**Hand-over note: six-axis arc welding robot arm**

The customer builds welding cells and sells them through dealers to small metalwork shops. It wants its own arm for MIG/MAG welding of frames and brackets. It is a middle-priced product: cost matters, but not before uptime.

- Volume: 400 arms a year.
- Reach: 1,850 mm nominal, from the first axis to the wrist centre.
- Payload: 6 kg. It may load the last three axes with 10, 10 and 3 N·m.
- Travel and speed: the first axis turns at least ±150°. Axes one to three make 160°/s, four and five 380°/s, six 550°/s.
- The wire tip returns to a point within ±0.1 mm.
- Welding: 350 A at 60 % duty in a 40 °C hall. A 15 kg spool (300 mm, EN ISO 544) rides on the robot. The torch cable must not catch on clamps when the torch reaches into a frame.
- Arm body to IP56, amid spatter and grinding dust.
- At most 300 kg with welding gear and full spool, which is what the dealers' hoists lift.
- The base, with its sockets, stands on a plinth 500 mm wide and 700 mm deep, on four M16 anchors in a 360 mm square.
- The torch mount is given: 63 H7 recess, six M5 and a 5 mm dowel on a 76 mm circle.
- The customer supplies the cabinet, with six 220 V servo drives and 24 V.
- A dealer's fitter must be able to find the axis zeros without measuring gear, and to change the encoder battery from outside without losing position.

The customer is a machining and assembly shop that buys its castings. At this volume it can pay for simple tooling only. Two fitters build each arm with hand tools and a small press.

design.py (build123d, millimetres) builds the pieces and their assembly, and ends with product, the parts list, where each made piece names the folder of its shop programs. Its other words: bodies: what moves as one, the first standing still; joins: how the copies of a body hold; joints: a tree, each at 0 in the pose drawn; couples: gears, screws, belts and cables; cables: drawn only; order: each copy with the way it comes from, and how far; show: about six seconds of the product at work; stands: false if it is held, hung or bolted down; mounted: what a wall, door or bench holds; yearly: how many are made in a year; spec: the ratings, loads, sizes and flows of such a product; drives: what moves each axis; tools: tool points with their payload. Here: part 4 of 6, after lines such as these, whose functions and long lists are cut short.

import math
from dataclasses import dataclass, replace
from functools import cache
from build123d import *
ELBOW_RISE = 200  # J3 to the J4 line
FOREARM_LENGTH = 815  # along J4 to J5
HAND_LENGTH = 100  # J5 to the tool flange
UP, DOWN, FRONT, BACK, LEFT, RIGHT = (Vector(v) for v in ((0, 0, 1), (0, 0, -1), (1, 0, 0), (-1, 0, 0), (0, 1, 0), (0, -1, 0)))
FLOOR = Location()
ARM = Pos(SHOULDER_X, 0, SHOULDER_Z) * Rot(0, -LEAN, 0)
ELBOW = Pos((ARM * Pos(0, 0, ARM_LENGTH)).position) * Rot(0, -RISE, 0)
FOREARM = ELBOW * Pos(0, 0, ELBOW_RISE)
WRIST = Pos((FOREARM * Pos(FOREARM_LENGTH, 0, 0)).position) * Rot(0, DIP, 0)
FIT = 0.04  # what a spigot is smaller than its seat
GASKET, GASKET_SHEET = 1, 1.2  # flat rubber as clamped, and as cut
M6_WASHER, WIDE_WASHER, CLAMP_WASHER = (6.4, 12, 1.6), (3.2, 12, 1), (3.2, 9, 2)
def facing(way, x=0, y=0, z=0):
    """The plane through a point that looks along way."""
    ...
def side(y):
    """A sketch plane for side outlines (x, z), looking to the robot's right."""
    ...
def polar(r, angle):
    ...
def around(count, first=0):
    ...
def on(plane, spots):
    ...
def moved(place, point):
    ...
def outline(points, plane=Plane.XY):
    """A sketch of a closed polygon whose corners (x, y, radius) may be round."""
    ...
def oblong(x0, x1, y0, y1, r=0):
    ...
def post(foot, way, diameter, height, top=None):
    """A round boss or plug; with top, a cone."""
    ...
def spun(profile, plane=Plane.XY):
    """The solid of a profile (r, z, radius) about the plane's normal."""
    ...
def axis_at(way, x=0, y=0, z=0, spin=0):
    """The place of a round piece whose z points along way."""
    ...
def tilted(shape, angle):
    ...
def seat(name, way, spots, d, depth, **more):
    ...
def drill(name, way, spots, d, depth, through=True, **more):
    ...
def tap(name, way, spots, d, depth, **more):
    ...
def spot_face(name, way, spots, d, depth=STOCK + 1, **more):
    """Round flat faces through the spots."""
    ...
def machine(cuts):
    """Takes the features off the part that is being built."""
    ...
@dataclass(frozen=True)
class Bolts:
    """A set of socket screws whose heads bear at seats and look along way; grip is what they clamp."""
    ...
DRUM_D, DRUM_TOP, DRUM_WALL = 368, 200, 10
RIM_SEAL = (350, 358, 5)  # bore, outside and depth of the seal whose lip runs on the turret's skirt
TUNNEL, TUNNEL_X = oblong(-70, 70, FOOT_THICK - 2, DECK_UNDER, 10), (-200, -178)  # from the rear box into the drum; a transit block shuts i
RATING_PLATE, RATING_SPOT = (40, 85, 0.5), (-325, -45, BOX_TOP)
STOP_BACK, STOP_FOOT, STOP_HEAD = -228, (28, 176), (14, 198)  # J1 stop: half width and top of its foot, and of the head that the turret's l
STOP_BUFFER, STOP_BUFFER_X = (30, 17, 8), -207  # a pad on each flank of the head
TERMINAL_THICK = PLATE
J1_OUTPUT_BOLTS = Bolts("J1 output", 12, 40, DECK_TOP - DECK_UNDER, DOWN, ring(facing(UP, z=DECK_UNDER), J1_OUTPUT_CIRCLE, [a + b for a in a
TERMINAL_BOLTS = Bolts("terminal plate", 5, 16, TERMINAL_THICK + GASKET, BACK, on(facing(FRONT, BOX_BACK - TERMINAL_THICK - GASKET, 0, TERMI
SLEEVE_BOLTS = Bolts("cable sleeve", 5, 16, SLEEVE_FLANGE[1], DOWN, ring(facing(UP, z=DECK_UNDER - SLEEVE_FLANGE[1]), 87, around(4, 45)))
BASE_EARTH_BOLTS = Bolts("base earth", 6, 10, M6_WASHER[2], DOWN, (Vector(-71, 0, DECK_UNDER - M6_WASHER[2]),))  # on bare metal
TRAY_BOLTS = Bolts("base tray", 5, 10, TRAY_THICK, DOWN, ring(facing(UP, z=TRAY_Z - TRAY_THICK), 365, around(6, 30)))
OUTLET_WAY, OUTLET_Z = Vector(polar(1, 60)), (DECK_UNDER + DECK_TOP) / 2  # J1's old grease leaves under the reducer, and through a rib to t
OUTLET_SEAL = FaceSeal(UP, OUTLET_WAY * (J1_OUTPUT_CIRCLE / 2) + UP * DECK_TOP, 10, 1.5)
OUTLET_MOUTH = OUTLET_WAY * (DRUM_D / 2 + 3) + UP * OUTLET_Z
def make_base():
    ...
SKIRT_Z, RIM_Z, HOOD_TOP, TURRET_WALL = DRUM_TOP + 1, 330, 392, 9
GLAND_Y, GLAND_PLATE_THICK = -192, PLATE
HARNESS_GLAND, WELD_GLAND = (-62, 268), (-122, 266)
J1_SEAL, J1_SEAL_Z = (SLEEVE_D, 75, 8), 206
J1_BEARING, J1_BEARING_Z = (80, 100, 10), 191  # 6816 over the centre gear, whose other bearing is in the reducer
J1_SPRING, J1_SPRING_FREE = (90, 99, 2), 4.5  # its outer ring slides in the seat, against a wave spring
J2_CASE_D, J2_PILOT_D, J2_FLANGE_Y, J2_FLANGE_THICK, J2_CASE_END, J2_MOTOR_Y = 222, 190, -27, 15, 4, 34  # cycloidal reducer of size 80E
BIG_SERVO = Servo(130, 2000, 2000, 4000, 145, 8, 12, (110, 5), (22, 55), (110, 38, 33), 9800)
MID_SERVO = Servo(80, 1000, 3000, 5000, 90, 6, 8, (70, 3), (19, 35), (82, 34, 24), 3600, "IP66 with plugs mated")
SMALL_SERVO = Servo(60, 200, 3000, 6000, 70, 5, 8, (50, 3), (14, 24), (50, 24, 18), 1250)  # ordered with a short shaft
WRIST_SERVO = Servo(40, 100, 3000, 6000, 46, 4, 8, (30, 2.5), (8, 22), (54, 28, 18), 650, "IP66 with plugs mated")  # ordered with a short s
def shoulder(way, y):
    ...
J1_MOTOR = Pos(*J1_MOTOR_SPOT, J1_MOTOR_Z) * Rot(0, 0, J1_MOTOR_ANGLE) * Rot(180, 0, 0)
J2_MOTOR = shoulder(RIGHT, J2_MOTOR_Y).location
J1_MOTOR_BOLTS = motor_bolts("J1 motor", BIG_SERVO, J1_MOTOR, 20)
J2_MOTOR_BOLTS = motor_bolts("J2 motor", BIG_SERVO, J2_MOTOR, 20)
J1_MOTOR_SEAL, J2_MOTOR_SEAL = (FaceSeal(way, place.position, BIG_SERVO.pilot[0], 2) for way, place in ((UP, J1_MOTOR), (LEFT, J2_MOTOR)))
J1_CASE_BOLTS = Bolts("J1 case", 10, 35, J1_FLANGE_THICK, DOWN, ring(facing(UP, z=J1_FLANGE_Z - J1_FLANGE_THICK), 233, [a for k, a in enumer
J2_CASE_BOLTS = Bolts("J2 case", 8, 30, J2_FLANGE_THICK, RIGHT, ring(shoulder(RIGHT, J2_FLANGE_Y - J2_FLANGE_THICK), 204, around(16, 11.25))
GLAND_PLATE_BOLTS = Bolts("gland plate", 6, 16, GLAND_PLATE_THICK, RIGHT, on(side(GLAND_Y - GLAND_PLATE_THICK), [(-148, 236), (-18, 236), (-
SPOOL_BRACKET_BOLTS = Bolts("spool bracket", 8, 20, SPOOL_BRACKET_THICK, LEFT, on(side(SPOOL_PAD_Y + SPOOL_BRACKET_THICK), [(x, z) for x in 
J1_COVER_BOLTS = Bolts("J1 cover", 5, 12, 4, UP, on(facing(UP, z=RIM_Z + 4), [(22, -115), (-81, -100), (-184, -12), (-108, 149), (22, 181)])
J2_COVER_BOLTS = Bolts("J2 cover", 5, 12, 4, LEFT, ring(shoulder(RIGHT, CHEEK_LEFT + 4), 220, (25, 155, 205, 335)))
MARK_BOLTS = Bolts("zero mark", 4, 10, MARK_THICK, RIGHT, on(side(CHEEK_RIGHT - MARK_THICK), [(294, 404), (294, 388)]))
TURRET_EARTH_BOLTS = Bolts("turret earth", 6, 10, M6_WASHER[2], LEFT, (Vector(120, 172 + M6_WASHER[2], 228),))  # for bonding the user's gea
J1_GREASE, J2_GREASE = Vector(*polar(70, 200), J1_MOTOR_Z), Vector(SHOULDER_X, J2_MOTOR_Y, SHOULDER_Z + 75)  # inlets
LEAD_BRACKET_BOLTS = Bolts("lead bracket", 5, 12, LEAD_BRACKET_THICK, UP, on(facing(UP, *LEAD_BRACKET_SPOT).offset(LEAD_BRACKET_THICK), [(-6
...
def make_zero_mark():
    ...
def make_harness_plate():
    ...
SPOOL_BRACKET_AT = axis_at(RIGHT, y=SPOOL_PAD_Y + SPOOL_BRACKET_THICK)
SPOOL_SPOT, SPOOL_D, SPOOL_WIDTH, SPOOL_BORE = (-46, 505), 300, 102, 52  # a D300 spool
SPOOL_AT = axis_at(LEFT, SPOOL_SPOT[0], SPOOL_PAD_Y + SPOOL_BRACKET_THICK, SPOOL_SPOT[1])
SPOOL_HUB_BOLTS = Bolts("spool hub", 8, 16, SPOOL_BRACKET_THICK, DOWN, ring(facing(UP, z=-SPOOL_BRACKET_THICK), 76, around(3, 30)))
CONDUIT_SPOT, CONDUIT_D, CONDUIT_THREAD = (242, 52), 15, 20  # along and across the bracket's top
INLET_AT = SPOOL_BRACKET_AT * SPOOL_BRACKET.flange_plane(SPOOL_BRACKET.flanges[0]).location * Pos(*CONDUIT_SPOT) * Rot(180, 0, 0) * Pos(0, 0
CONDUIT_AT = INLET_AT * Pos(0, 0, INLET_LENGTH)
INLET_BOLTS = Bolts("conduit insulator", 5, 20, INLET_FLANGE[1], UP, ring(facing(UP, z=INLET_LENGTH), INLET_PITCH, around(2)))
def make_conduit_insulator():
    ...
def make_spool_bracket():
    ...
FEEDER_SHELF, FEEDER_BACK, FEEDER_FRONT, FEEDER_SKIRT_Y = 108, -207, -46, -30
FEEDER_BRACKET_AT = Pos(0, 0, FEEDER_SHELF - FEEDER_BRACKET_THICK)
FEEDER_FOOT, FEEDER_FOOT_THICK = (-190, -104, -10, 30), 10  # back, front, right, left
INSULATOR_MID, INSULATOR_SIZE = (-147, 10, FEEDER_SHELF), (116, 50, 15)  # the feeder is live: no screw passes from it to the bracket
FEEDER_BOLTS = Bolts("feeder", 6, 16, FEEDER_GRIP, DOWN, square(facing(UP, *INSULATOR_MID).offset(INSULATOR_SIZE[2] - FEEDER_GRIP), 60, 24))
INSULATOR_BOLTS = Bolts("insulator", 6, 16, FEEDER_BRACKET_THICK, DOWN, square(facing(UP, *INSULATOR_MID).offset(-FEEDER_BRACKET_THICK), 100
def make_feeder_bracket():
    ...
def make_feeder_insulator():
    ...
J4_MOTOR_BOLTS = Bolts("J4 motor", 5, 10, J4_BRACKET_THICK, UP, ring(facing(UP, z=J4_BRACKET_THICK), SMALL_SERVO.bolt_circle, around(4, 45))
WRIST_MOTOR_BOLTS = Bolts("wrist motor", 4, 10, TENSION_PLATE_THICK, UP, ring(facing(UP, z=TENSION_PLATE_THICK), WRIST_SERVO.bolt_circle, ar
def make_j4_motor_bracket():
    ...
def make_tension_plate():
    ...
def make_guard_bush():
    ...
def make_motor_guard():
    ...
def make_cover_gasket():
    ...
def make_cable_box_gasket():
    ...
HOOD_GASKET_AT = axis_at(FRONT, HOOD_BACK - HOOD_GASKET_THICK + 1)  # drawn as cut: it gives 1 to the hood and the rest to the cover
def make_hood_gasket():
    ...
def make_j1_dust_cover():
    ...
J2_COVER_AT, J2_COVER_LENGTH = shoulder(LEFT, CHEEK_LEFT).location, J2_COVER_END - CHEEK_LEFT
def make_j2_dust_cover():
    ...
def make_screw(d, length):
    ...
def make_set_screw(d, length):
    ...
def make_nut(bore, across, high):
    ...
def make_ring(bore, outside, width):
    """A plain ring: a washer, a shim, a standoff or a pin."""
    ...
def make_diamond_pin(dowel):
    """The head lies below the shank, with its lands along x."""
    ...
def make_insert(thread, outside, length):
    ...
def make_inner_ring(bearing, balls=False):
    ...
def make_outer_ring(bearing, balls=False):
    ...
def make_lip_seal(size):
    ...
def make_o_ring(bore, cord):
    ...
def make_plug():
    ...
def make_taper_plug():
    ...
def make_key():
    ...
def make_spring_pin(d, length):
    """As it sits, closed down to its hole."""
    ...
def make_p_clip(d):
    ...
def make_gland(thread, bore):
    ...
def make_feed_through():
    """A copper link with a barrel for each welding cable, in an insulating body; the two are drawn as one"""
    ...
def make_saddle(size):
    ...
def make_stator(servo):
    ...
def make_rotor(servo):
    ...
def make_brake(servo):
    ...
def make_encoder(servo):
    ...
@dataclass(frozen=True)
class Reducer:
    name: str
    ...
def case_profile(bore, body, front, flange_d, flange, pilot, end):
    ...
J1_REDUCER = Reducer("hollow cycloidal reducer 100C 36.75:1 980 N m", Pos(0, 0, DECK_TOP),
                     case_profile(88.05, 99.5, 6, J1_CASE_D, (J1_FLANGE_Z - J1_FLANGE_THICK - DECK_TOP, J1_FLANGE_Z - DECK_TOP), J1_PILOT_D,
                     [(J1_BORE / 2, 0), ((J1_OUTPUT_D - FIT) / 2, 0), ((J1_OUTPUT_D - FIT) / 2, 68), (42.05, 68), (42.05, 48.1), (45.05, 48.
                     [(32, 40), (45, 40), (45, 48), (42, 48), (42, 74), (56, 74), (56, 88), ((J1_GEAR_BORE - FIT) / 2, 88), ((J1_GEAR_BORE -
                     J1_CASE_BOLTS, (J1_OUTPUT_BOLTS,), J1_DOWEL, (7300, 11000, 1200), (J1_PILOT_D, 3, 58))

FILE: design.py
J2_REDUCER = Reducer("cycloidal reducer 80E 121:1 784 N m", shoulder(LEFT, J2_OUTPUT_Y).location,
                     case_profile(80.05, 95, 13, J2_CASE_D, (J2_FLANGE_Y - J2_FLANGE_THICK - J2_OUTPUT_Y, J2_FLANGE_Y - J2_OUTPUT_Y), J2_PILOT_D, J2_CASE_END - J2_OUTPUT_Y),
                     [(0, 0), ((J2_OUTPUT_D - FIT) / 2, 0), ((J2_OUTPUT_D - FIT) / 2, 80), (21, 80), (21, 52), (14, 52), (14, 24), (0, 24)],
                     [(3.3, 34), (13.5, 34), (13.5, 54), (20, 54), (20, 106), (11, 106), (11, 59), (3.3, 59)],
                     J2_CASE_BOLTS, (J2_INNER_BOLTS.placed(ARM), J2_OUTER_BOLTS.placed(ARM)), J2_DOWEL.placed(ARM), (4800, 7900, 400), (J2_PILOT_D, 3, 62), BIG_SERVO)
J3_REDUCER = Reducer("cycloidal reducer 42N 126:1 412 N m", ELBOW * axis_at(LEFT, y=J3_OUTPUT_Y),
                     case_profile(55.05, 65, 13, J3_CASE_D, (J3_FLANGE_Y - J3_FLANGE_THICK - J3_OUTPUT_Y, J3_FLANGE_Y - J3_OUTPUT_Y), J3_PILOT_D, J3_CASE_END - J3_OUTPUT_Y),
                     [(0, 0), ((J3_OUTPUT_D - FIT) / 2, 0), ((J3_OUTPUT_D - FIT) / 2, 64), (17, 64), (17, 55), (9.5, 55), (9.5, 28), (0, 28)],
                     [(3.3, 38), (9, 38), (9, 57), (16, 57), (16, 92), (9.5, 92), (9.5, 63), (3.3, 63)],
                     J3_CASE_BOLTS.placed(ELBOW), (J3_OUTPUT_BOLTS.placed(ARM),), J3_DOWEL.placed(ARM), (2300, 3800, 200), (J3_PILOT_D, 2, 60), MID_SERVO)
J4_REDUCER = Reducer("large-bore strain wave reducer size 32 50:1 76 N m, bore 52, with crossed roller bearing for 580 N m", FOREARM * axis_at(BACK, J4_OUTPUT_X),
                     [*case_profile(50.05, 60, 5, J4_CASE_D, (J4_OUTPUT_X - J4_FLANGE_X - J4_FLANGE_THICK, J4_OUTPUT_X - J4_FLANGE_X), J4_PILOT_D, J4_OUTPUT_X - J4_CASE_END)[:-1], (31.05, 45), (31.05, 42.1), (40.05, 42.1), (40.05, 24.1), (50.05, 24.1)],
                     [(26, 0), ((J4_OUTPUT_D - FIT) / 2, 0), ((J4_OUTPUT_D - FIT) / 2, 24), (26, 24)],
                     [(26, 24.1), (31, 24.1), (31, 28), (40, 28), (40, 42), ((J4_INPUT_D - FIT) / 2, 42), ((J4_INPUT_D - FIT) / 2, 64), (26, 64)],
                     J4_CASE_BOLTS.placed(ELBOW), (J4_OUTPUT_BOLTS.placed(FOREARM),), J4_DOWEL.placed(FOREARM), (1600, 1000, 500), (J4_PILOT_D, 2, 33))

J5_PULLEY_Z = J5_OUTPUT_Y - J5_PULLEY_AT.position.Y  # the shoulder of the input shaft
J5_REDUCER = Reducer("high-torque strain wave reducer size 17 80:1 29 N m with crossed roller bearing", FOREARM * axis_at(RIGHT, FOREARM_LENGTH, J5_OUTPUT_Y),
                     [(22.05, 3), ((J5_PILOT_D - FIT) / 2, 3), ((J5_PILOT_D - FIT) / 2, 24), (J5_CASE_D / 2, 24), (J5_CASE_D / 2, 30), (6.05, 30), (6.05, 25.1), (22.05, 25.1)],
                     [(0, 0), ((J5_OUTPUT_D - FIT) / 2, 0), ((J5_OUTPUT_D - FIT) / 2, 13), (0, 13)],
                     [(0, 13.1), (22, 13.1), (22, 25), (6, 25), (6, J5_PULLEY_Z), (3.99, J5_PULLEY_Z), (3.99, J5_PULLEY_Z + J5_PULLEY.shaft_end), (0, J5_PULLEY_Z + J5_PULLEY.shaft_end)],
                     J5_CASE_BOLTS.placed(FOREARM), (J5_OUTPUT_BOLTS.placed(WRIST),), J5_DOWEL.placed(WRIST), (330, 150, 90))
INPUT_GEAR_BOLTS = {r.name: Bolts("input gear", 6, 35, 25, DOWN, (Vector(0, 0, r.input[0][1]),)).placed(r.place) for r in (J2_REDUCER, J3_REDUCER)}
CENTRE_GEAR_THREADS = CENTRE_GEAR_BOLTS.placed(CENTRE_GEAR_AT).within(J1_REDUCER.place).tapped(14)


def output_threads(reducer):
    return [b.within(reducer.place).tapped() for b in reducer.output_bolts]


def make_reducer_case(reducer):
    with BuildPart() as case:
        revolve(outline(reducer.case, Plane.XZ), Axis.Z)
        if reducer.seal:
            revolve(outline(groove(*reducer.seal), Plane.XZ), Axis.Z, mode=Mode.SUBTRACT)
        machine([reducer.case_bolts.within(reducer.place).clear()])
    return case.part


def make_reducer_output(reducer):
    with BuildPart() as output:
        revolve(outline(reducer.output, Plane.XZ), Axis.Z)
        dowel = reducer.dowel.placed(reducer.place.inverse())
        machine([*output_threads(reducer), seat("dowel hole", DOWN, dowel.spot, dowel.d, dowel.d)])
        if outlet := {J1_REDUCER.name: OUTLET_SEAL.spot, J2_REDUCER.name: moved(ARM, DRAIN_SEAL.spot)}.get(reducer.name):
            machine([drill("grease outlet", DOWN, moved(reducer.place.inverse(), outlet), 8, reducer.output[2][1])])
    return output.part


def make_reducer_input(reducer):
    with BuildPart() as part:
        revolve(outline(reducer.input, Plane.XZ), Axis.Z)
        if reducer.servo:
            (width, top), (_, z1), (_, z0) = KEYS[reducer.servo.shaft[0]], *reducer.input[-3:-1]
            extrude(outline(oblong(0, top + 0.3, -width / 2, width / 2), facing(UP, z=z0)), z1 - z0, dir=UP, mode=Mode.SUBTRACT)
        elif reducer is J1_REDUCER:
            machine([CENTRE_GEAR_THREADS])
        elif reducer is J5_REDUCER:
            machine(J5_PULLEY.shaft_cuts(J5_PULLEY_Z))
        else:
            r, end = reducer.input[-2]
            for a in (0, 90):
                extrude(outline(tilted(oblong(round(r) - 0.5, r + 1, -9, 9), a), facing(UP, z=end)), 17, dir=DOWN, mode=Mode.SUBTRACT)
    return part.part


# ---- belts and bevel gears
def belt_loop(first, second, gap, plane, grow):
    r0, r1 = first.outside / 2 + grow, second.outside / 2 + grow
    a = math.degrees(math.acos((r0 - r1) / gap))
    (p, q), (s, t) = ((Vector(polar(r0, i * a)), Vector(polar(r1, i * a)) + Vector(gap, 0)) for i in (1, -1))
    return plane * Wire([Edge.make_three_point_arc(p, (-r0, 0), s), Edge.make_line(s, t), Edge.make_three_point_arc(t, (gap + r1, 0), q), Edge.make_line(q, p)])


def make_belt(first, second, gap):
    """From the first pulley at the origin to the second along x; its teeth are not drawn."""
    with BuildPart() as belt:
        extrude(Face(belt_loop(first, second, gap, Plane.XY, BELT_BACK), [belt_loop(first, second, gap, Plane.XY, 0.02)]), first.width - 1, dir=UP)
    return belt.part


def belt_name(first, second, gap):
    length = belt_loop(first, second, gap, Plane.XY, 0.38).length
    return f"toothed belt HTD {BELT_PITCH * round(length / BELT_PITCH)}-3M-{first.width - 1}"


def wrist_belt(motor, way):
    reach = Vector(FOREARM_LENGTH, 0, 0) - Vector(motor[0], 0, motor[1])
    return FOREARM * Plane((motor[0], way.Y * (WRIST_BELT_Y + 0.5), motor[1]), reach, way).location, reach.length


J4_BELT_AT = ELBOW * axis_at(FRONT, J4_BELT_X + 0.5, -J4_CENTRES, ELBOW_RISE)
(J5_BELT_AT, J5_CENTRES), (J6_BELT_AT, J6_BELT_CENTRES) = wrist_belt(J5_MOTOR_SPOT, RIGHT), wrist_belt(J6_MOTOR_SPOT, LEFT)
BELTS = {"J4 belt": (J4_MOTOR_PULLEY, J4_PULLEY, J4_CENTRES), "J5 belt": (WRIST_MOTOR_PULLEY, J5_PULLEY, J5_CENTRES), "J6 belt": (WRIST_MOTOR_PULLEY, J6_PULLEY, J6_BELT_CENTRES)}
BEVEL_PINION_AT, BEVEL_GEAR_AT = axis_at(LEFT, y=J6_CENTRES, spin=90), axis_at(FRONT, y=J6_CENTRES)
J6_PULLEY_Z = J6_PULLEY_AT.position.Y - J6_CENTRES
BEVEL_BORES = (0, SMALL_BEARING[0])
BEVEL_HUBS = ([(13, INPUT_BEARINGS_Y[0] - INPUT_SHIM[2] - J6_CENTRES), (INPUT_BEARING[0], J6_PULLEY_Z - 0.5), (J6_PULLEY.bore - 0.02, J6_PULLEY_Z + J6_PULLEY.shaft_end)],
              [(15, 19.5), (11, LAY_BEARINGS_X[0])])  # steps (diameter, up to z) from the apex; the pinion is one piece with its shaft
BEVEL_CUTS = (J6_PULLEY.shaft_cuts(J6_PULLEY_Z), [drill("pin hole", FRONT, (8, 0, LAY_PIN_X), LAY_PIN[0], 16)])


def make_bevel(k):
    """A straight bevel gear with its apex at the origin; the involute teeth are laid out on the back cone."""
    count, mate, pressure = BEVEL_TEETH[k], BEVEL_TEETH[1 - k], math.radians(20)
    r, z, cone, toe = BEVEL_MODULE * count / 2, BEVEL_MODULE * mate / 2, math.atan2(count, mate), 0.7
    back = r / math.cos(cone)
    def spot(rise, way=0):
        reach = back + rise * BEVEL_MODULE
        a = math.acos(min(back * math.cos(pressure) / reach, 1))
        half = (math.pi * BEVEL_MODULE - BEVEL_PLAY) / (4 * back) + math.tan(pressure) - pressure - math.tan(a) + a
        return Vector(*polar(reach * math.cos(cone), way * math.degrees(half) / math.cos(cone)), z - rise * BEVEL_MODULE * math.sin(cone))
    rises, hub, root = (-1.5, -0.7, -0.35, 0, 0.3, 0.6, 0.95), BEVEL_HUBS[k], spot(-1.25)
    steps = [(d / 2, end) for (d, z1), (_, z0) in zip(hub, [(0, root.Z + 0.6), *hub]) for end in (z0, z1)]
    with BuildPart() as gear:
        revolve(outline([(BEVEL_BORES[k] / 2, toe * root.Z), (toe * root.X, toe * root.Z), (root.X, root.Z), (min(hub[0][0] / 2, root.X - 0.2), root.Z + 0.3), *steps, (BEVEL_BORES[k] / 2, hub[-1][1])], Plane.XZ), Axis.Z)
        heel, out = [spot(rise, 1) for rise in rises] + [spot(rise, -1) for rise in rises[::-1]], spot(0)
        heel = [p * (out.dot(out) / p.dot(out)) for p in heel]
        tooth = Solid.make_loft([Wire.make_polygon([p * share for p in heel]) for share in (toe + 0.01, 0.99)], ruled=True)
        add([tooth.rotate(Axis.Z, a) for a in around(count, 180 / count * (k == 0))])
        machine(BEVEL_CUTS[k])
    return gear.part


def make_end_cap():
    with BuildPart() as cap:
        revolve(outline([(0, 0), (BEVEL_ROOM_D / 2, 0), (BEVEL_ROOM_D / 2, 4), (BEVEL_ROOM_D / 2 - 2, 4), (BEVEL_ROOM_D / 2 - 2, 1.5), (0, 1.5)], Plane.XZ), Axis.Z)
    return cap.part


def make_pressure_screw():  # it ends flush with the spout, and has slots for a face spanner
    with BuildPart() as screw:
        revolve(Turned(((SPOUT_THREAD, SPOUT_NUT[0]), (HARNESS_SEAL[1] - 0.2, SPOUT_NUT[1])), ((HARNESS_D + 1, SPOUT_NUT[1]),), flare=(1.5, 0)).section(), Axis.Z)
        with BuildSketch():
            Rectangle(SPOUT_THREAD, 4)
        extrude(amount=2, mode=Mode.SUBTRACT)
    return screw.part


# ---- fittings of the base
TRANSIT_Z = 42
LANES = {"J1 encoder": (-58, 6), "J1 power": (-46, 9), "J2 power": (-33, 9), "J2 encoder": (-21, 6), "earth": (-8, 4), "bundle": (14, BUNDLE_D), "welding": (38, WELD_RISER_D), "gas": (58, GAS_HOSE_D)}  # y, diameter


def make_buffer():
    with BuildPart() as buffer:
        with BuildSketch():
            RectangleRounded(*STOP_BUFFER[:2], 2)
        extrude(amount=STOP_BUFFER[2])
    return buffer.part


def make_rim_seal():
    """As fitted: when free, its lip stands 1 higher."""
    r, big, deep = RIM_SEAL[0] / 2, RIM_SEAL[1] / 2, RIM_SEAL[2]
    top = deep + SKIRT_Z - DRUM_TOP
    with BuildPart() as seal:
        revolve(outline([(r, 0), (big, 0), (big, 2.5), (r + 1.6, 2.5), (big, top - 0.6), (big - 0.5, top), (r, 3)], Plane.XZ), Axis.Z)
    return seal.part


def make_transit():
    """It seals the rear box, and clamps every line where J1's twist begins; its split and its wedge are left out"""
    with BuildPart() as transit:
        extrude(pierced(TUNNEL, [(y, TRANSIT_Z, d) for y, d in LANES.values()], facing(FRONT, TUNNEL_X[0])), TUNNEL_X[1] - TUNNEL_X[0], dir=FRONT)
    return transit.part


def make_rating_plate():
    with BuildPart() as plate:
        with BuildSketch():
            RectangleRounded(*RATING_PLATE[:2], 3)
        extrude(amount=RATING_PLATE[2])
    return plate.part


def make_connector():
    with BuildPart() as connector:
        extrude(outline(oblong(-70, 70, -21.5, 21.5, 4)), 5, dir=DOWN)
        extrude(outline(oblong(-59, 59, -18, 18, 3)), 28, dir=DOWN)
        extrude(outline(oblong(-54, 54, -16.5, 16.5, 3)), 18, dir=UP)
        extrude(outline(oblong(-55, 55, -14, 14, 2), facing(UP, z=-28)), 16, dir=UP, mode=Mode.SUBTRACT)
        machine([CONNECTOR_BOLTS.within(Pos(*CONNECTOR_SPOT)).clear()])
    return connector.part


def make_bulkhead(thread, outside, bore):
    with BuildPart() as socket:
        revolve(outline([(bore / 2, -20), (outside / 2 - 2, -20), (outside / 2, -6), (outside / 2, 0), (thread / 2, 0), (thread / 2, 16), (bore / 2 + 1.5, 16), (bore / 2 + 1.5, 26), (bore / 2, 26)], Plane.XZ), Axis.Z)
    return socket.part


def make_cell_holder():
    """Its two contacts and its seals are left out"""
    r, bore, floor = HOLDER_THREAD / 2, CELL_D / 2 + 0.3, CELL_LENGTH - HOLDER_OUT
    with BuildPart() as holder:
        revolve(outline([(bore, -HOLDER_OUT), (r, -HOLDER_OUT), (r, -3), (r + 4, -3), (r + 4, 0), (r, 0), (r, 14), (r - 1, 14), (r - 1, HOLDER_IN), (0, HOLDER_IN), (0, floor), (bore, floor)], Plane.XZ), Axis.Z)
    return holder.part


def make_cell_cap():
    r = HOLDER_THREAD / 2
    with BuildPart() as cap:
        revolve(outline([(0, -HOLDER_OUT - 3), (r + 3, -HOLDER_OUT - 3, 2), (r + 3, -4), (r, -4), (r, -HOLDER_OUT), (0, -HOLDER_OUT)], Plane.XZ), Axis.Z)
    return cap.part


# ---- wire feeder, in the elbow's coordinates; its gears, pressure springs and gas valve are left out
WIRE_Z, FEEDER_INLET, FEEDER_OUTLET = 210, -238, -8
WIRE_D, ROLL_R, ROLL_GROOVE = 1.2, 16.5, 0.7
ROLL_RISE = round(ROLL_R - ROLL_GROOVE + WIRE_D / math.sqrt(2), 2)  # the wire is pinched between two square vees
FEED_ROLLS = [(x, WIRE_Z + way * ROLL_RISE) for way in (-1, 1) for x in (-183, -117)]
FEEDER_HANDLES = [(-217, -4, 234), (-84, -4, 234)]
WELD_LUG, GAS_NIPPLE, FEEDER_PLUG = Vector(-58, -24, 186), Vector(-52, -10, 243), Vector(-70, 34, 180)
FEED_ROLL_BOLTS = Bolts("feed roll", 6, 10, 0, RIGHT, on(side(-11.1), FEED_ROLLS))
FEEDER_MOTOR_AT = axis_at(LEFT, -150, 16, WIRE_Z - 2)
FEEDER_MOTOR_BOLTS = Bolts("feeder motor", 5, 20, 10, RIGHT, on(side(6), [(-150, 236), (-166, 161), (-134, 161)]))
FEEDER_MOTOR_THREADS = FEEDER_MOTOR_BOLTS.within(FEEDER_MOTOR_AT).tapped()
FEEDER_THREADS = [FEEDER_BOLTS.tapped(FEEDER_FOOT_THICK + 2), FEED_ROLL_BOLTS.tapped(), tap("handle", UP, FEEDER_HANDLES, 6, 10)]


def make_feeder_body():
    foot = FEEDER_SHELF + INSULATOR_SIZE[2]
    with BuildPart() as body:
        extrude(outline(oblong(*FEEDER_FOOT, 5), facing(UP, z=foot)), FEEDER_FOOT_THICK + 2, dir=UP)
        extrude(outline([(-172, foot + 2), (-122, foot + 2), (-128, 150), (-166, 150)], side(16)), 24, dir=RIGHT)
        extrude(outline([(-216, 146, 30), (-74, 146, 30), (-70, 226, 4), (-104, 250, 10), (-198, 250, 10), (-224, 226, 4)], side(16)), 32, dir=RIGHT)
        extrude(outline([(-206, 155, 22), (-84, 155, 22), (-96, 260), (-205, 260)], side(6)), 32, dir=RIGHT, mode=Mode.SUBTRACT)
        extrude(outline(oblong(-232, -60, FEEDER_HANDLES[0][2], 262), side(6)), 32, dir=RIGHT, mode=Mode.SUBTRACT)
        add([post(p, DOWN, 17, 18) for p in FEEDER_HANDLES])
        add([post((x, 6, z), RIGHT, 9, 17.1) for x, z in FEED_ROLLS])
        add([post((-150, 6, 172), RIGHT, 26, 12), post((-150, -6, 172), RIGHT, 12, 6), post((-181, 6, 163), RIGHT, 13, 16), post((-112, 6, 165), RIGHT, 13, 16), post((-161, 0, WIRE_Z), FRONT, 13, 22)])
        for x, way in ((-183, 1), (-119, -1)):
            extrude(outline([(x - 22 * way, 245, 3), (x + 28 * way, 247, 3), (x + 28 * way, 255, 3), (x - 22 * way, 253, 3)], side(16)), 30, dir=RIGHT)
        add(post((FEEDER_INLET, 0, WIRE_Z), FRONT, 18, 24))
        add(spun([(0, -76), (14, -76), (14, -52), (22, -50), (22, -20), (17, -18), (17, FEEDER_OUTLET), (0, FEEDER_OUTLET)], facing(FRONT, z=WIRE_Z)))
        extrude(outline(oblong(-68, -50, WELD_LUG.Z - 8, WIRE_Z, 4), side(0)), -WELD_LUG.Y, dir=RIGHT)
        extrude(outline(oblong(-72, -58, WIRE_Z, GAS_NIPPLE.Z + 7, 4), side(-2)), 16, dir=RIGHT)
        add(post(GAS_NIPPLE, BACK, 9, 8))
        extrude(outline(oblong(-86, FEEDER_PLUG.X, 160, 190, 3), side(10)), 34, dir=LEFT)
        machine([*FEEDER_THREADS, FEEDER_MOTOR_BOLTS.clear(), drill("wire way", BACK, (FEEDER_INLET, 0, WIRE_Z), 2, FEEDER_OUTLET - FEEDER_INLET)])
    return body.part


def make_feeder_motor():
    with BuildPart() as motor:
        revolve(outline([(0, 0), (56, 0), (56, 20), (63, 22), (63, 50, 8), (24, 56), (24, 62, 3), (0, 62)], Plane.XZ), Axis.Z)
        machine([FEEDER_MOTOR_THREADS])
    return motor.part


def make_feed_roll():
    with BuildPart() as roll:
        revolve(outline([(4.52, 0), (ROLL_R, 0), (ROLL_R, 6 - ROLL_GROOVE), (ROLL_R - ROLL_GROOVE, 6), (ROLL_R, 6 + ROLL_GROOVE), (ROLL_R, 19), (11, 19), (11, 17), (4.52, 17)], Plane.XZ), Axis.Z)
    return roll.part


def make_feeder_handle():
    with BuildPart() as handle:
        revolve(outline([(0, -8), (3, -8), (3, 0), (5, 0), (5, 16), (7, 18), (9, 36), (9, 60, 4), (0, 60)], Plane.XZ), Axis.Z)
    return handle.part


# ---- spool and its friction hub
WOUND_D = 258
SPOOL_Z, SPOOL_END, SPOOL_THREAD = 14, 126, 48
SPOOL_BARREL, SPOOL_PIN, SPOOL_PIN_HOLE = 50, (44.5, 9), 10  # mates with an EN ISO 544 S300 spool: bore 50.5 to 53, drive hole 10 at 44.5


def make_spool_spindle():
    with BuildPart() as spindle:
        revolve(outline([(0, 0), (48, 0), (48, 10), (15, 10), (15, SPOOL_END), (21, SPOOL_END), (21, SPOOL_END + 10, 3), (0, SPOOL_END + 10)], Plane.XZ), Axis.Z)
        machine([SPOOL_HUB_BOLTS.tapped(10)])
    return spindle.part


def make_spool_hub():
    end = SPOOL_Z + SPOOL_WIDTH
    with BuildPart() as hub:
        revolve(outline([(15.05, 10), (55, 10), (55, SPOOL_Z), (SPOOL_BARREL / 2, SPOOL_Z), (SPOOL_BARREL / 2, end - 1), (SPOOL_THREAD / 2, end - 1), (SPOOL_THREAD / 2, SPOOL_END), (15.05, SPOOL_END)], Plane.XZ), Axis.Z)
        add(post((SPOOL_PIN[0], 0, SPOOL_Z), UP, SPOOL_PIN[1], 14))
    return hub.part


def make_spool():
    r, w = SPOOL_D / 2, SPOOL_WIDTH
    with BuildPart() as spool:
        revolve(outline([(SPOOL_BORE / 2, 0), (r, 0), (r, 4), (88, 4), (88, w - 4), (r, w - 4), (r, w), (SPOOL_BORE / 2, w)], Plane.XZ), Axis.Z)
        with BuildSketch():
            with PolarLocations(64, 6, 30):
                Circle(17)
            with Locations((SPOOL_PIN[0], 0)):
                Circle(SPOOL_PIN_HOLE / 2)
        extrude(amount=w, mode=Mode.SUBTRACT)
    return spool.part


# ---- torch: z = 0 is the tool flange; liner, gas way and collision switch are left out
NECK_START, NECK_BEND, NECK_ANGLE, NECK_D, NECK_R = 132, 255, 31, 16, 70
NOZZLE_AT = Pos(0, 0, NECK_BEND) * Rot(NECK_ANGLE, 0, 0)
TORCH_AT = WRIST * axis_at(FRONT, HAND_LENGTH)


def make_torch_mount():
    bolts, (flange, thick), (pilot, depth) = TORCH_BOLTS.within(axis_at(FRONT, HAND_LENGTH)), TORCH_FLANGE, TOOL_PILOT
    with BuildPart() as mount:
        revolve(outline([(14, 0.5 - depth), ((pilot - FIT) / 2, 0.5 - depth), ((pilot - FIT) / 2, 0), (flange / 2, 0), (flange / 2, thick), (40, thick), (40, 26), (41.5, 27), (41.5, 44, 2), (37, 46), (37, 56), (0, 56), (0, 20), (14, 20)], Plane.XZ), Axis.Z)
        extrude(outline(oblong(-9, 9, 36, 47, 3), facing(UP, z=32)), 16, dir=UP)
        machine([spot_face("screw flutes", UP, bolts.seats, 10, 50), bolts.clear(), drill("dowel hole", DOWN, (TOOL_DOWEL.X, TOOL_DOWEL.Y, 0), 5.05, 5, False)])
    return mount.part


def make_torch_boot():
    with BuildPart() as boot:
        revolve(outline([(0, 56), (33, 56), (33, 64, 4), (23, 100, 30), (23, 122, 5), (12, 122), (12, NECK_START, 2), (0, NECK_START)], Plane.XZ), Axis.Z)
    return boot.part


def make_torch_neck():
    with BuildPart() as neck:
        with BuildLine():
            FilletPolyline((0, 0, NECK_START), (0, 0, NECK_BEND), moved(NOZZLE_AT, (0, 0, 38)), radius=NECK_R)
        with BuildSketch(Plane.XY.offset(NECK_START)):
            Circle(NECK_D / 2)
            Circle(3, mode=Mode.SUBTRACT)
        sweep()
    return neck.part


def make_torch_insulator():
    with BuildPart() as insulator:
        revolve(outline([(3, 38), (10, 38), (11.5, 41), (11.5, 56), (10, 59), (3, 59)], Plane.XZ), Axis.Z)
    return insulator.part


def make_gas_nozzle():
    with BuildPart() as nozzle:
        revolve(outline([(8, 59), (9.5, 59), (9.5, 116), (8, 132), (6.5, 132), (8, 116)], Plane.XZ), Axis.Z)
    return nozzle.part


def make_contact_tip():
    with BuildPart() as tip:
        revolve(outline([(0.7, 59), (6, 59), (6, 96), (4, 98), (4, 124), (2, 131), (0.7, 131)], Plane.XZ), Axis.Z)
    return tip.part


# ================================================================ assembly
def placed(place, *sets):
    return [b.placed(place) for b in sets]


SCREWS = {  # piece: the body that carries it, and its sets
    "J1 output screw": ("base", [J1_OUTPUT_BOLTS]),
    "Sleeve screw": ("base", [SLEEVE_BOLTS]),
    "Base earth screw": ("base", [BASE_EARTH_BOLTS]),
    "Base tray screw": ("base", [TRAY_BOLTS]),
    "Terminal plate screw": ("base", [TERMINAL_BOLTS]),
    "Connector screw": ("base", placed(TERMINAL_AT, CONNECTOR_BOLTS)),
    "Earth screw": ("base", placed(TERMINAL_AT, EARTH_BOLTS)),
    "Board screw": ("base", placed(TERMINAL_AT, Bolts("board", 3, 6, BOARD_THICK, UP, tuple(p + UP * (STANDOFF[1] + BOARD_THICK) for p in BOARD_POSTS)))),
    "Centre gear screw": ("J1 input", placed(CENTRE_GEAR_AT, CENTRE_GEAR_BOLTS)),
    "J1 case screw": ("turret", [J1_CASE_BOLTS]),
    "J1 motor screw": ("turret", [J1_MOTOR_BOLTS]),
    "J2 case screw": ("turret", [J2_CASE_BOLTS]),
    "J2 motor screw": ("turret", [J2_MOTOR_BOLTS]),
    "J2 input gear screw": ("J2 rotor", [INPUT_GEAR_BOLTS[J2_REDUCER.name]]),
    "Gland plate screw": ("turret", [GLAND_PLATE_BOLTS]),
    "Harness gland screw": ("turret", placed(HARNESS_GLAND_AT, HARNESS_GLAND_BOLTS)),
    "Turret earth screw": ("turret", [TURRET_EARTH_BOLTS]),
    "Zero mark screw": ("turret", [MARK_BOLTS]),
    "Lead bracket screw": ("turret", [LEAD_BRACKET_BOLTS]),
    "Lead clip screw": ("turret", placed(LEAD_CLIP_AT, CLIP_BOLTS)),
    "Conduit insulator screw": ("turret", placed(INLET_AT, INLET_BOLTS)),
    "J1 cover screw": ("turret", [J1_COVER_BOLTS]),
    "J2 cover screw": ("turret", [J2_COVER_BOLTS]),
    "Spool bracket screw": ("turret", [SPOOL_BRACKET_BOLTS]),
    "Spool hub screw": ("turret", placed(SPOOL_AT, SPOOL_HUB_BOLTS)),

    "J2 inner screw": ("lower arm", placed(ARM, J2_INNER_BOLTS)),
    "J2 outer screw": ("lower arm", placed(ARM, J2_OUTER_BOLTS)),
    "J3 output screw": ("lower arm", placed(ARM, J3_OUTPUT_BOLTS)),
    "Harness plate screw": ("lower arm", placed(ARM, *HARNESS_PLATE_BOLTS)),
    "Harness saddle screw": ("lower arm", [SADDLE_BOLTS.placed(ARM * p) for p in HARNESS_SADDLES]),
    "Cable saddle screw": ("lower arm", placed(ARM, *CLAMP_BOLTS)),
    "J3 case screw": ("elbow", placed(ELBOW, J3_CASE_BOLTS)),
    "J3 motor screw": ("elbow", placed(ELBOW, J3_MOTOR_BOLTS)),
    "J3 input gear screw": ("J3 rotor", [INPUT_GEAR_BOLTS[J3_REDUCER.name]]),
    "Hand hole screw": ("elbow", placed(ELBOW, HAND_HOLE_BOLTS)),
    "J4 case screw": ("elbow", placed(ELBOW, J4_CASE_BOLTS)),
    "J4 motor screw": ("elbow", placed(ELBOW * J4_MOTOR, J4_MOTOR_BOLTS)),
    "J4 bracket screw": ("elbow", placed(ELBOW, J4_BRACKET_BOLTS)),
    "Rear cover screw": ("elbow", placed(ELBOW, REAR_COVER_BOLTS)),
    "Coil clip screw": ("elbow", placed(ELBOW * COIL_CLIP_AT, CLIP_BOLTS)),
    "Cable cover screw": ("elbow", placed(ELBOW, CABLE_COVER_BOLTS)),
    "Feeder bracket screw": ("elbow", placed(ELBOW, FEEDER_BRACKET_BOLTS)),
    "Feeder screw": ("elbow", placed(ELBOW, FEEDER_BOLTS)),
    "Insulator screw": ("elbow", placed(ELBOW, INSULATOR_BOLTS)),
    "Feeder motor screw": ("elbow", placed(ELBOW, FEEDER_MOTOR_BOLTS)),
    "Feed roll screw": ("elbow", placed(ELBOW, FEED_ROLL_BOLTS)),
    "J4 output screw": ("forearm", placed(FOREARM, J4_OUTPUT_BOLTS)),
    "Tube liner screw": ("forearm", placed(FOREARM, TUBE_LINER_BOLTS)),
    "Ramp clip screw": ("forearm", placed(FOREARM * RAMP_CLIP_AT, CLIP_BOLTS)),
    "J5 case screw": ("forearm", placed(FOREARM, J5_CASE_BOLTS)),
    "J5 motor screw": ("forearm", placed(FOREARM * J5_MOTOR, WRIST_MOTOR_BOLTS)),
    "J6 motor screw": ("forearm", placed(FOREARM * J6_MOTOR, WRIST_MOTOR_BOLTS)),
    "J5 tension screw": ("forearm", placed(FOREARM * J5_MOTOR, TENSION_BOLTS)),
    "J6 tension screw": ("forearm", placed(FOREARM * J6_MOTOR, TENSION_BOLTS)),
    "Left guard screw": ("forearm", placed(FOREARM, GUARD_BOLTS[1])),
    "Right guard screw": ("forearm", placed(FOREARM, GUARD_BOLTS[-1])),
    "Left cover screw": ("forearm", placed(FOREARM, COVER_BOLTS[1])),
    "Right cover screw": ("forearm", placed(FOREARM, COVER_BOLTS[-1])),
    "J5 output screw": ("wrist", placed(WRIST, J5_OUTPUT_BOLTS)),
    "Trunnion screw": ("wrist", placed(WRIST, TRUNNION_BOLTS)),
    "Lay sleeve screw": ("wrist", placed(WRIST, LAY_BOLTS)),
    "J5 pulley screw": ("J5 input", placed(FOREARM * J5_PULLEY_AT, J5_PULLEY.end_screw)),
    "J6 pulley screw": ("J6 input", placed(WRIST * J6_PULLEY_AT, J6_PULLEY.end_screw)),
    "J6 cap screw": ("wrist", placed(WRIST, J6_CAP_BOLTS)),
    "J6 gear screw": ("flange", placed(WRIST, J6_GEAR_BOLTS)),
    "Torch screw": ("flange", placed(WRIST, TORCH_BOLTS)),
}


def screws(name):
    return [axis_at(b.way, *s) * make_screw(b.d, b.length) for b in SCREWS[name][1] for s in b.seats]


def copies(name, count=1):
    count = sum(len(b.seats) for b in SCREWS[name][1]) if name in SCREWS else count
    return [f"{name}-{k + 1}" for k in range(count)]


def o_ring(place, pilot, cord, z):
    return place * Pos(0, 0, z) * make_o_ring(groove_floor(pilot, cord), cord)


def face_ring(place, seal):
    return place * axis_at(seal.way, *(seal.spot + seal.floor) / 2) * make_o_ring(seal.bore, seal.cord)


SQUEEZED = Pos(0, 0, (GASKET - GASKET_SHEET) / 2)
BIG_MOTORS, WRIST_MOTORS = (J1_MOTOR, J2_MOTOR), (FOREARM * J5_MOTOR, FOREARM * J6_MOTOR)
SMALL_BEARINGS, INPUT_BEARINGS = [WRIST * axis_at(FRONT, x, J6_CENTRES) for x in LAY_BEARINGS_X], [WRIST * axis_at(LEFT, y=y) for y in INPUT_BEARINGS_Y]
J5_BEARING_AT, J6_BEARING_AT = WRIST * axis_at(LEFT, y=J5_BEARING_Y), WRIST * axis_at(FRONT, J6_BEARING_X)
GREASE_PLUGS = [axis_at(UP, *J1_GREASE), axis_at(LEFT, *J2_GREASE), ARM * axis_at(RIGHT, *ARM_GREASE), *(ELBOW * axis_at(LEFT, *p) for p in J3_GREASE), ARM * axis_at(RIGHT, *(HUB_PLUG + LEFT))]
OUTLET_PLUGS = [axis_at(OUTLET_WAY, *(OUTLET_MOUTH - OUTLET_WAY)), ELBOW * axis_at(DOWN, *(J3_DRAIN + UP * 3))]
LEAD_GLANDS = [ELBOW * axis_at(LEFT, x, ELBOW_LEFT, z) for x, z in J3_LEADS] + [ELBOW * axis_at(BACK, CABLE_BOX[0][0] - 2, y, z) for y, z in USER_PORTS]
ROLLS_AT = [ELBOW * axis_at(RIGHT, x, 6, z) for x, z in FEED_ROLLS]
WELD_GLAND_AT = axis_at(RIGHT, WELD_GLAND[0], GLAND_Y - GLAND_PLATE_THICK, WELD_GLAND[1])
SPOUT_AT = ELBOW * axis_at(-SPOUT_WAY, *SPOUT)
PULLEY_SCREWS = [p for motor in WRIST_MOTORS for p in WRIST_MOTOR_PULLEY.screws(motor * MOTOR_PULLEY_AT, 6)]
PULLEY_KEYS = [FOREARM * J5_PULLEY_AT * J5_PULLEY.key, WRIST * J6_PULLEY_AT * J6_PULLEY.key]
WIDE_WASHERS = [axis_at(b.way, *s) for name in ("J5 pulley screw", "J6 pulley screw") for b in SCREWS[name][1] for s in b.at(WIDE_WASHER[2])]
GUARD_BUSHES = [FOREARM * axis_at(-b.way, *s) for b in GUARD_BOLTS.values() for s in b.seats]
STOP_BUFFERS = [axis_at(way, STOP_BUFFER_X, way.Y * STOP_HEAD[0], STOP_HEAD[1] - 1 - STOP_BUFFER[1] / 2) for way in (LEFT, RIGHT)]
J4_SCREWS = J4_MOTOR_PULLEY.screws(ELBOW * J4_MOTOR_PULLEY_AT, 6) + J4_PULLEY.screws(ELBOW * J4_PULLEY_AT, 6)

if __name__ == "__main__":
    motor_pulley, pulley_ring, tension_plate, harness_plate, cover_gasket = make_wrist_motor_pulley(), make_pulley_ring(), make_tension_plate(), make_harness_plate(), make_cover_gasket()
    feed_roll, feeder_handle, sleeve_bush, guard_bush, buffer = make_feed_roll(), make_feeder_handle(), make_sleeve_bush(), make_guard_bush(), make_buffer()
    assembly = Compound(children=[
        FLOOR * make_base(),  # Base-1
        SLEEVE_AT * make_cable_sleeve(),  # Cable sleeve-1
        o_ring(SLEEVE_AT, *SLEEVE_SEAL),  # Sleeve O-ring-1
        *[p * sleeve_bush for p in SLEEVE_BUSHES],  # Sleeve bush
        *[p * buffer for p in STOP_BUFFERS],  # Stop buffer
        Pos(0, 0, DRUM_TOP - RIM_SEAL[2]) * make_rim_seal(),  # Rim seal-1
        FLOOR * make_transit(),  # Cable transit-1
        TRAY_AT * make_base_tray(),  # Base tray-1
        Pos(RATING_SPOT) * make_rating_plate(),  # Rating plate-1
        *[p * make_taper_plug() for p in OUTLET_PLUGS],  # Outlet plug
        *[r.dowel.place * make_diamond_pin(r.dowel) for r in (J1_REDUCER, J2_REDUCER, J3_REDUCER)],  # Large output dowel
        *[r.dowel.place * make_diamond_pin(r.dowel) for r in (J4_REDUCER, J5_REDUCER)],  # Small output dowel
        TERMINAL_AT * make_terminal_plate(),  # Terminal plate-1
        TERMINAL_AT * Pos(0, 0, TERMINAL_THICK) * SQUEEZED * make_terminal_gasket(),  # Terminal gasket-1
        TERMINAL_AT * Pos(*CONNECTOR_SPOT) * make_connector(),  # Base connector-1
        TERMINAL_AT * Pos(*WELD_SOCKET_SPOT) * make_bulkhead(WELD_SOCKET_D, 38, WELD_RISER_D),  # Welding socket-1
        TERMINAL_AT * Pos(*WELD_SOCKET_SPOT, TERMINAL_THICK) * make_nut(WELD_SOCKET_D, 36, 6),  # Welding socket nut-1
        TERMINAL_AT * Pos(*GAS_SPOT) * make_bulkhead(GAS_D, 19, GAS_HOSE_D),  # Gas coupling-1
        TERMINAL_AT * Pos(*GAS_SPOT, TERMINAL_THICK) * make_nut(GAS_D, 17, 5),  # Gas coupling nut-1
        TERMINAL_AT * Pos(*EARTH_SPOT, TERMINAL_THICK) * make_ring(*M6_WASHER),  # Earth washer-1
        Pos(BASE_EARTH_BOLTS.seats[0]) * make_ring(*M6_WASHER),  # Earth washer-2
        axis_at(RIGHT, *TURRET_EARTH_BOLTS.seats[0]) * make_ring(*M6_WASHER),  # Earth washer-3
        *[TERMINAL_AT * Pos(p) * make_ring(3, *STANDOFF) for p in BOARD_POSTS],  # Standoff
        TERMINAL_AT * Pos(*BOARD_SPOT, STANDOFF[1]) * make_battery_board(),  # Battery board-1
        CELL_HOLDER_AT * make_cell_holder(),  # Cell holder-1
        CELL_HOLDER_AT * Pos(0, 0, TERMINAL_THICK) * make_nut(HOLDER_THREAD, 38, 5),  # Cell holder nut-1
        CELL_HOLDER_AT * Pos(0, 0, -HOLDER_OUT) * make_ring(0, CELL_D - 2 * CELL_SLEEVE, CELL_LENGTH),  # Encoder cell-1
        CELL_HOLDER_AT * Pos(0, 0, -HOLDER_OUT) * make_ring(CELL_D - 2 * CELL_SLEEVE, CELL_D, CELL_LENGTH),  # Cell sleeve-1
        CELL_HOLDER_AT * make_cell_cap(),  # Cell cap-1
        J1_REDUCER.place * make_reducer_case(J1_REDUCER),  # J1 reducer case-1
        J1_REDUCER.place * make_reducer_output(J1_REDUCER),  # J1 reducer output-1
        J1_REDUCER.place * make_reducer_input(J1_REDUCER),  # J1 reducer input-1
        o_ring(J1_REDUCER.place, *J1_REDUCER.seal),  # J1 O-ring-1
        CENTRE_GEAR_AT * make_centre_gear(),  # Centre gear-1
        FLOOR * make_turret(),  # Turret-1
        Pos(0, 0, J1_BEARING_Z) * make_inner_ring(J1_BEARING, True),  # Gear bearing inner ring-1
        Pos(0, 0, J1_BEARING_Z) * make_outer_ring(J1_BEARING, True),  # Gear bearing outer ring-1
        Pos(0, 0, J1_BEARING_Z + J1_BEARING[2]) * make_ring(*J1_SPRING),  # J1 wave spring-1
        Pos(0, 0, J1_SEAL_Z) * make_lip_seal(J1_SEAL),  # Sleeve seal-1
        LEAD_BRACKET_AT * make_lead_bracket(),  # Lead bracket-1
        LEAD_CLIP_AT * make_p_clip(LEAD_CLIP_D),  # Lead clip-1
        *[p * make_stator(BIG_SERVO) for p in BIG_MOTORS],  # Big servo stator
        *[face_ring(FLOOR, seal) for seal in (J1_MOTOR_SEAL, J2_MOTOR_SEAL)],  # Big servo O-ring
        *[p * make_rotor(BIG_SERVO) for p in BIG_MOTORS],  # Big servo rotor
        *[p * make_brake(BIG_SERVO) for p in BIG_MOTORS],  # Big servo brake
        *[p * make_encoder(BIG_SERVO) for p in BIG_MOTORS],  # Big servo encoder
        PINION_AT * make_j1_pinion(),  # J1 pinion-1
        PINION_AT * axis_at(FRONT, KEYS[22][1] + 6, 0, 8) * make_set_screw(6, 6),  # Pinion set screw-1
        J2_REDUCER.place * make_reducer_case(J2_REDUCER),  # J2 reducer case-1
        J2_REDUCER.place * make_reducer_output(J2_REDUCER),  # J2 reducer output-1
        J2_REDUCER.place * make_reducer_input(J2_REDUCER),  # J2 input gear-1
        o_ring(J2_REDUCER.place, *J2_REDUCER.seal),  # J2 O-ring-1
        *[p * make_plug() for p in GREASE_PLUGS],  # Grease plug
        MARK_AT * make_zero_mark(),  # Zero mark-1
        GLAND_PLATE_AT * make_gland_plate(),  # Gland plate-1
        HARNESS_GLAND_AT * make_harness_gland(),  # Harness gland-1
        *[p * Pos(0, 0, -0.5) * make_ring(*HARNESS_SEAL) for p in (HARNESS_GLAND_AT, SPOUT_AT * Pos(0, 0, SPOUT_NUT[1]))],  # Harness seal
        WELD_GLAND_AT * make_feed_through(),  # Welding cable gland-1
        WELD_GLAND_AT * Pos(0, 0, -GLAND_PLATE_THICK - 4) * make_nut(WELD_GLAND_THREAD, 30, 4),  # Gland nut-1
        HOOD_GASKET_AT * make_hood_gasket(),  # Hood gasket-1
        FLOOR * make_j1_dust_cover(),  # J1 dust cover-1
        J2_COVER_AT * make_j2_dust_cover(),  # J2 dust cover-1
        SPOOL_BRACKET_AT * make_spool_bracket(),  # Spool bracket-1
        CONDUIT_AT * make_gland(CONDUIT_THREAD, CONDUIT_D),  # Conduit fitting-1
        INLET_AT * make_conduit_insulator(),  # Conduit insulator-1

        SPOOL_AT * make_spool_spindle(),  # Spool spindle-1
        SPOOL_AT * make_spool_hub(),  # Spool hub-1
        SPOOL_AT * Pos(0, 0, SPOOL_Z) * make_spool(),  # Spool-1
        SPOOL_AT * Pos(0, 0, SPOOL_Z + SPOOL_WIDTH) * make_nut(SPOOL_THREAD, 70, 10),  # Spool nut-1
        SPOOL_AT * Pos(0, 0, SPOOL_Z + 4) * make_ring(176, WOUND_D, SPOOL_WIDTH - 8),  # Welding wire-1
        ARM * make_lower_arm(),  # Lower arm-1
        *[face_ring(ARM, DRAIN_SEAL), face_ring(FLOOR, OUTLET_SEAL)],  # Drain O-ring
        ARM * HUB_CAP_AT * make_hub_cap(),  # Hub cap-1
        *[ARM * p * harness_plate for p in HARNESS_PLATE_AT],  # Harness plate
        *[ARM * p * make_saddle(LARGE_SADDLE) for p in HARNESS_SADDLES],  # Harness saddle
        *[ARM * axis_at(RIGHT, 0, y, z) * make_saddle(SMALL_SADDLE) for z, y in CLAMP_PADS],  # Cable saddle
        ELBOW * make_elbow(),  # Elbow-1
        J3_REDUCER.place * make_reducer_case(J3_REDUCER),  # J3 reducer case-1
        J3_REDUCER.place * make_reducer_output(J3_REDUCER),  # J3 reducer output-1
        J3_REDUCER.place * Rot(0, 0, 180) * make_reducer_input(J3_REDUCER),  # J3 input gear-1
        o_ring(J3_REDUCER.place, *J3_REDUCER.seal),  # J3 O-ring-1
        ELBOW * J3_MOTOR * make_stator(MID_SERVO),  # J3 servo stator-1
        face_ring(ELBOW, J3_MOTOR_SEAL),  # J3 servo O-ring-1
        ELBOW * J3_MOTOR * make_rotor(MID_SERVO),  # J3 servo rotor-1
        ELBOW * J3_MOTOR * make_brake(MID_SERVO),  # J3 servo brake-1
        ELBOW * J3_MOTOR * make_encoder(MID_SERVO),  # J3 servo encoder-1
        *[p * make_gland(12, 7) for p in LEAD_GLANDS],  # Lead gland
        ELBOW * HAND_HOLE_AT * make_hand_hole_cover(),  # Hand hole cover-1
        J4_REDUCER.place * make_reducer_case(J4_REDUCER),  # J4 reducer case-1
        J4_REDUCER.place * make_reducer_output(J4_REDUCER),  # J4 reducer output-1
        J4_REDUCER.place * make_reducer_input(J4_REDUCER),  # J4 wave generator-1
        o_ring(J4_REDUCER.place, *J4_REDUCER.seal),  # J4 O-ring-1
        ELBOW * J4_PULLEY_AT * make_j4_pulley(),  # J4 pulley-1
        ELBOW * J4_MOTOR * make_stator(SMALL_SERVO),  # J4 servo stator-1
        ELBOW * J4_MOTOR * make_rotor(SMALL_SERVO),  # J4 servo rotor-1
        ELBOW * J4_MOTOR * make_brake(SMALL_SERVO),  # J4 servo brake-1
        ELBOW * J4_MOTOR * make_encoder(SMALL_SERVO),  # J4 servo encoder-1
        ELBOW * J4_MOTOR * make_j4_motor_bracket(),  # J4 motor bracket-1
        *[ELBOW * axis_at(LEFT, *p) * make_ring(*J4_SHIM) for p in J4_BRACKET_BOLTS.at(J4_BRACKET_THICK)],  # J4 shim
        ELBOW * J4_MOTOR_PULLEY_AT * make_j4_motor_pulley(),  # J4 motor pulley-1
        *[p * make_set_screw(4, 6) for p in J4_SCREWS],  # J4 set screw
        J4_BELT_AT * make_belt(*BELTS["J4 belt"]),  # J4 belt-1
        ELBOW * REAR_COVER_AT * make_rear_cover(),  # Rear cover-1
        face_ring(ELBOW, REAR_SEAL),  # Rear cover O-ring-1
        ELBOW * REAR_COVER_AT * Pos(0, 0, 1) * make_lip_seal(J4_SEAL),  # Guide tube seal-1
        ELBOW * REAR_COVER_AT * Pos(0, 0, J4_SEAL[2] + 1) * make_ring(*J4_BUSH),  # Guide tube bush-1
        ELBOW * COIL_CLIP_AT * make_p_clip(COIL_CLIP_D),  # Coil clip-1
        ELBOW * make_cable_cover(),  # Cable cover-1
        ELBOW * axis_at(RIGHT, y=CABLE_BOX_Y) * SQUEEZED * make_cable_box_gasket(),  # Cable box gasket-1
        SPOUT_AT * make_pressure_screw(),  # Spout screw-1
        ELBOW * FEEDER_BRACKET_AT * make_feeder_bracket(),  # Feeder bracket-1
        ELBOW * make_feeder_insulator(),  # Feeder insulator-1
        *[ELBOW * Pos(p) * make_ring(*M6_WASHER) for p in FEEDER_BOLTS.seats],  # Feeder washer
        ELBOW * make_feeder_body(),  # Feeder body-1
        ELBOW * FEEDER_MOTOR_AT * make_feeder_motor(),  # Feeder motor-1
        *[p * feed_roll for p in ROLLS_AT],  # Feed roll
        *[ELBOW * Pos(p) * feeder_handle for p in FEEDER_HANDLES],  # Feeder handle
        FOREARM * make_forearm(),  # Forearm-1
        FOREARM * GUIDE_TUBE_AT * make_guide_tube(),  # Guide tube-1
        FOREARM * TUBE_FLANGE_AT * make_tube_flange(),  # Tube flange-1
        FOREARM * make_tube_liner(),  # Tube liner-1
        FOREARM * RAMP_CLIP_AT * make_insert(*RAMP_INSERT),  # Ramp insert-1
        FOREARM * RAMP_CLIP_AT * make_p_clip(COIL_CLIP_D),  # Ramp clip-1
        FOREARM * GUARD_AT * make_motor_guard(),  # Motor guard-1
        *[p * guard_bush for p in GUARD_BUSHES],  # Guard bush
        *[p * make_stator(WRIST_SERVO) for p in WRIST_MOTORS],  # Wrist servo stator
        *[p * make_rotor(WRIST_SERVO) for p in WRIST_MOTORS],  # Wrist servo rotor
        *[p * make_brake(WRIST_SERVO) for p in WRIST_MOTORS],  # Wrist servo brake
        *[p * make_encoder(WRIST_SERVO) for p in WRIST_MOTORS],  # Wrist servo encoder
        *[p * tension_plate for p in WRIST_MOTORS],  # Tension plate
        *[p * MOTOR_PULLEY_AT * motor_pulley for p in WRIST_MOTORS],  # Wrist motor pulley
        *[p * MOTOR_PULLEY_AT * Pos(0, 0, WRIST_MOTOR_PULLEY.teeth[1]) * pulley_ring for p in WRIST_MOTORS],  # Pulley ring
        *[p * make_set_screw(3, 6) for p in PULLEY_SCREWS],  # Pulley set screw
        *[p * make_key() for p in PULLEY_KEYS],  # Pulley key
        *[p * make_ring(*WIDE_WASHER) for p in WIDE_WASHERS],  # Wide washer
        J5_REDUCER.place * make_reducer_case(J5_REDUCER),  # J5 reducer case-1
        J5_REDUCER.place * make_reducer_output(J5_REDUCER),  # J5 reducer output-1
        J5_REDUCER.place * make_reducer_input(J5_REDUCER),  # J5 wave generator-1
        FOREARM * J5_PULLEY_AT * make_j5_pulley(),  # J5 pulley-1
        J5_BELT_AT * make_belt(*BELTS["J5 belt"]),  # J5 belt-1
        J6_BELT_AT * make_belt(*BELTS["J6 belt"]),  # J6 belt-1
        *[FOREARM * axis_at(RIGHT, y=y) * SQUEEZED * cover_gasket for y in (-SEAM_Y, SEAM_Y + GASKET)],  # Cover gasket
        FOREARM * make_right_cover(),  # Right cover-1
        FOREARM * make_left_cover(),  # Left cover-1
        WRIST * make_wrist_housing(),  # Wrist housing-1
        WRIST * axis_at(LEFT, y=BEVEL_FLOOR_Y) * make_end_cap(),  # End cap-1
        WRIST * TRUNNION_AT * make_trunnion(),  # Trunnion-1
        J5_BEARING_AT * make_inner_ring(J5_BEARING, True),  # J5 bearing inner ring-1
        J5_BEARING_AT * make_outer_ring(J5_BEARING, True),  # J5 bearing outer ring-1
        J5_BEARING_AT * Pos(0, 0, -J5_SPRING[2]) * make_ring(*J5_SPRING),  # J5 wave spring-1
        *[p * make_inner_ring(SMALL_BEARING) for p in SMALL_BEARINGS],  # Small bearing inner ring
        *[p * make_outer_ring(SMALL_BEARING) for p in SMALL_BEARINGS],  # Small bearing outer ring
        *[p * make_inner_ring(INPUT_BEARING) for p in INPUT_BEARINGS],  # Input bearing inner ring
        *[p * make_outer_ring(INPUT_BEARING) for p in INPUT_BEARINGS],  # Input bearing outer ring
        INPUT_BEARINGS[0] * Pos(0, 0, INPUT_BEARING[2]) * make_input_spacer(),  # Input spacer-1
        INPUT_BEARINGS[0] * Pos(0, 0, -INPUT_SHIM[2]) * make_ring(*INPUT_SHIM),  # Pinion shim-1
        WRIST * J6_PULLEY_AT * make_j6_pulley(),  # J6 pulley-1
        WRIST * BEVEL_PINION_AT * make_bevel(0),  # Bevel pinion-1
        WRIST * BEVEL_GEAR_AT * make_bevel(1),  # Bevel gear-1
        WRIST * axis_at(LEFT, LAY_PIN_X, J6_CENTRES - LAY_PIN[1] / 2) * make_spring_pin(*LAY_PIN),  # Bevel pin-1
        WRIST * LAY_SHAFT_AT * make_lay_shaft(),  # Lay shaft-1
        WRIST * LAY_SLEEVE_AT * make_eccentric_sleeve(),  # Eccentric sleeve-1
        WRIST * LAY_SLEEVE_AT * Pos(LAY_JOURNAL_AT + DOWN * LAY_SHIM[2]) * make_ring(*LAY_SHIM),  # Lay shim-1
        *[WRIST * axis_at(FRONT, *s) * make_ring(*CLAMP_WASHER) for s in LAY_BOLTS.at(LAY_BOLTS.grip)],  # Clamp washer
        *[WRIST * axis_at(DOWN, s.X, s.Y, LAY_AXIS.Z - LAY_FLAT - ADJUSTER[1]) * make_set_screw(*ADJUSTER) for s in ADJUSTER_SPOTS],  # Adjuster screw
        WRIST * J6_CAP_DOWEL.place * make_diamond_pin(J6_CAP_DOWEL),  # Cap dowel-1
        WRIST * J6_CAP_AT * make_j6_cap(),  # J6 cap-1
        WRIST * CLAMP_RING_AT * make_clamp_ring(),  # Clamp ring-1
        WRIST * J6_CAP_AT * Pos(0, 0, J6_SEAL_Z) * make_lip_seal(J6_SEAL),  # J6 seal-1
        J6_BEARING_AT * make_inner_ring(J6_BEARING),  # J6 bearing inner ring-1
        J6_BEARING_AT * make_outer_ring(J6_BEARING),  # J6 bearing outer ring-1
        WRIST * J6_GEAR_AT * make_j6_gear(),  # J6 gear-1
        WRIST * TOOL_FLANGE_AT * make_tool_flange(),  # Tool flange-1
        WRIST * TOOL_FLANGE_AT * Pos(TOOL_DOWEL + DOWN * 6) * make_ring(0, 5, 10),  # Tool dowel-1
        WRIST * LINER_AT * make_wrist_liner(),  # Wrist liner-1
        WRIST * axis_at(BACK, LINER_SEAL_X) * make_lip_seal(LINER_SEAL),  # Liner seal-1
        TORCH_AT * make_torch_mount(),  # Torch mount-1
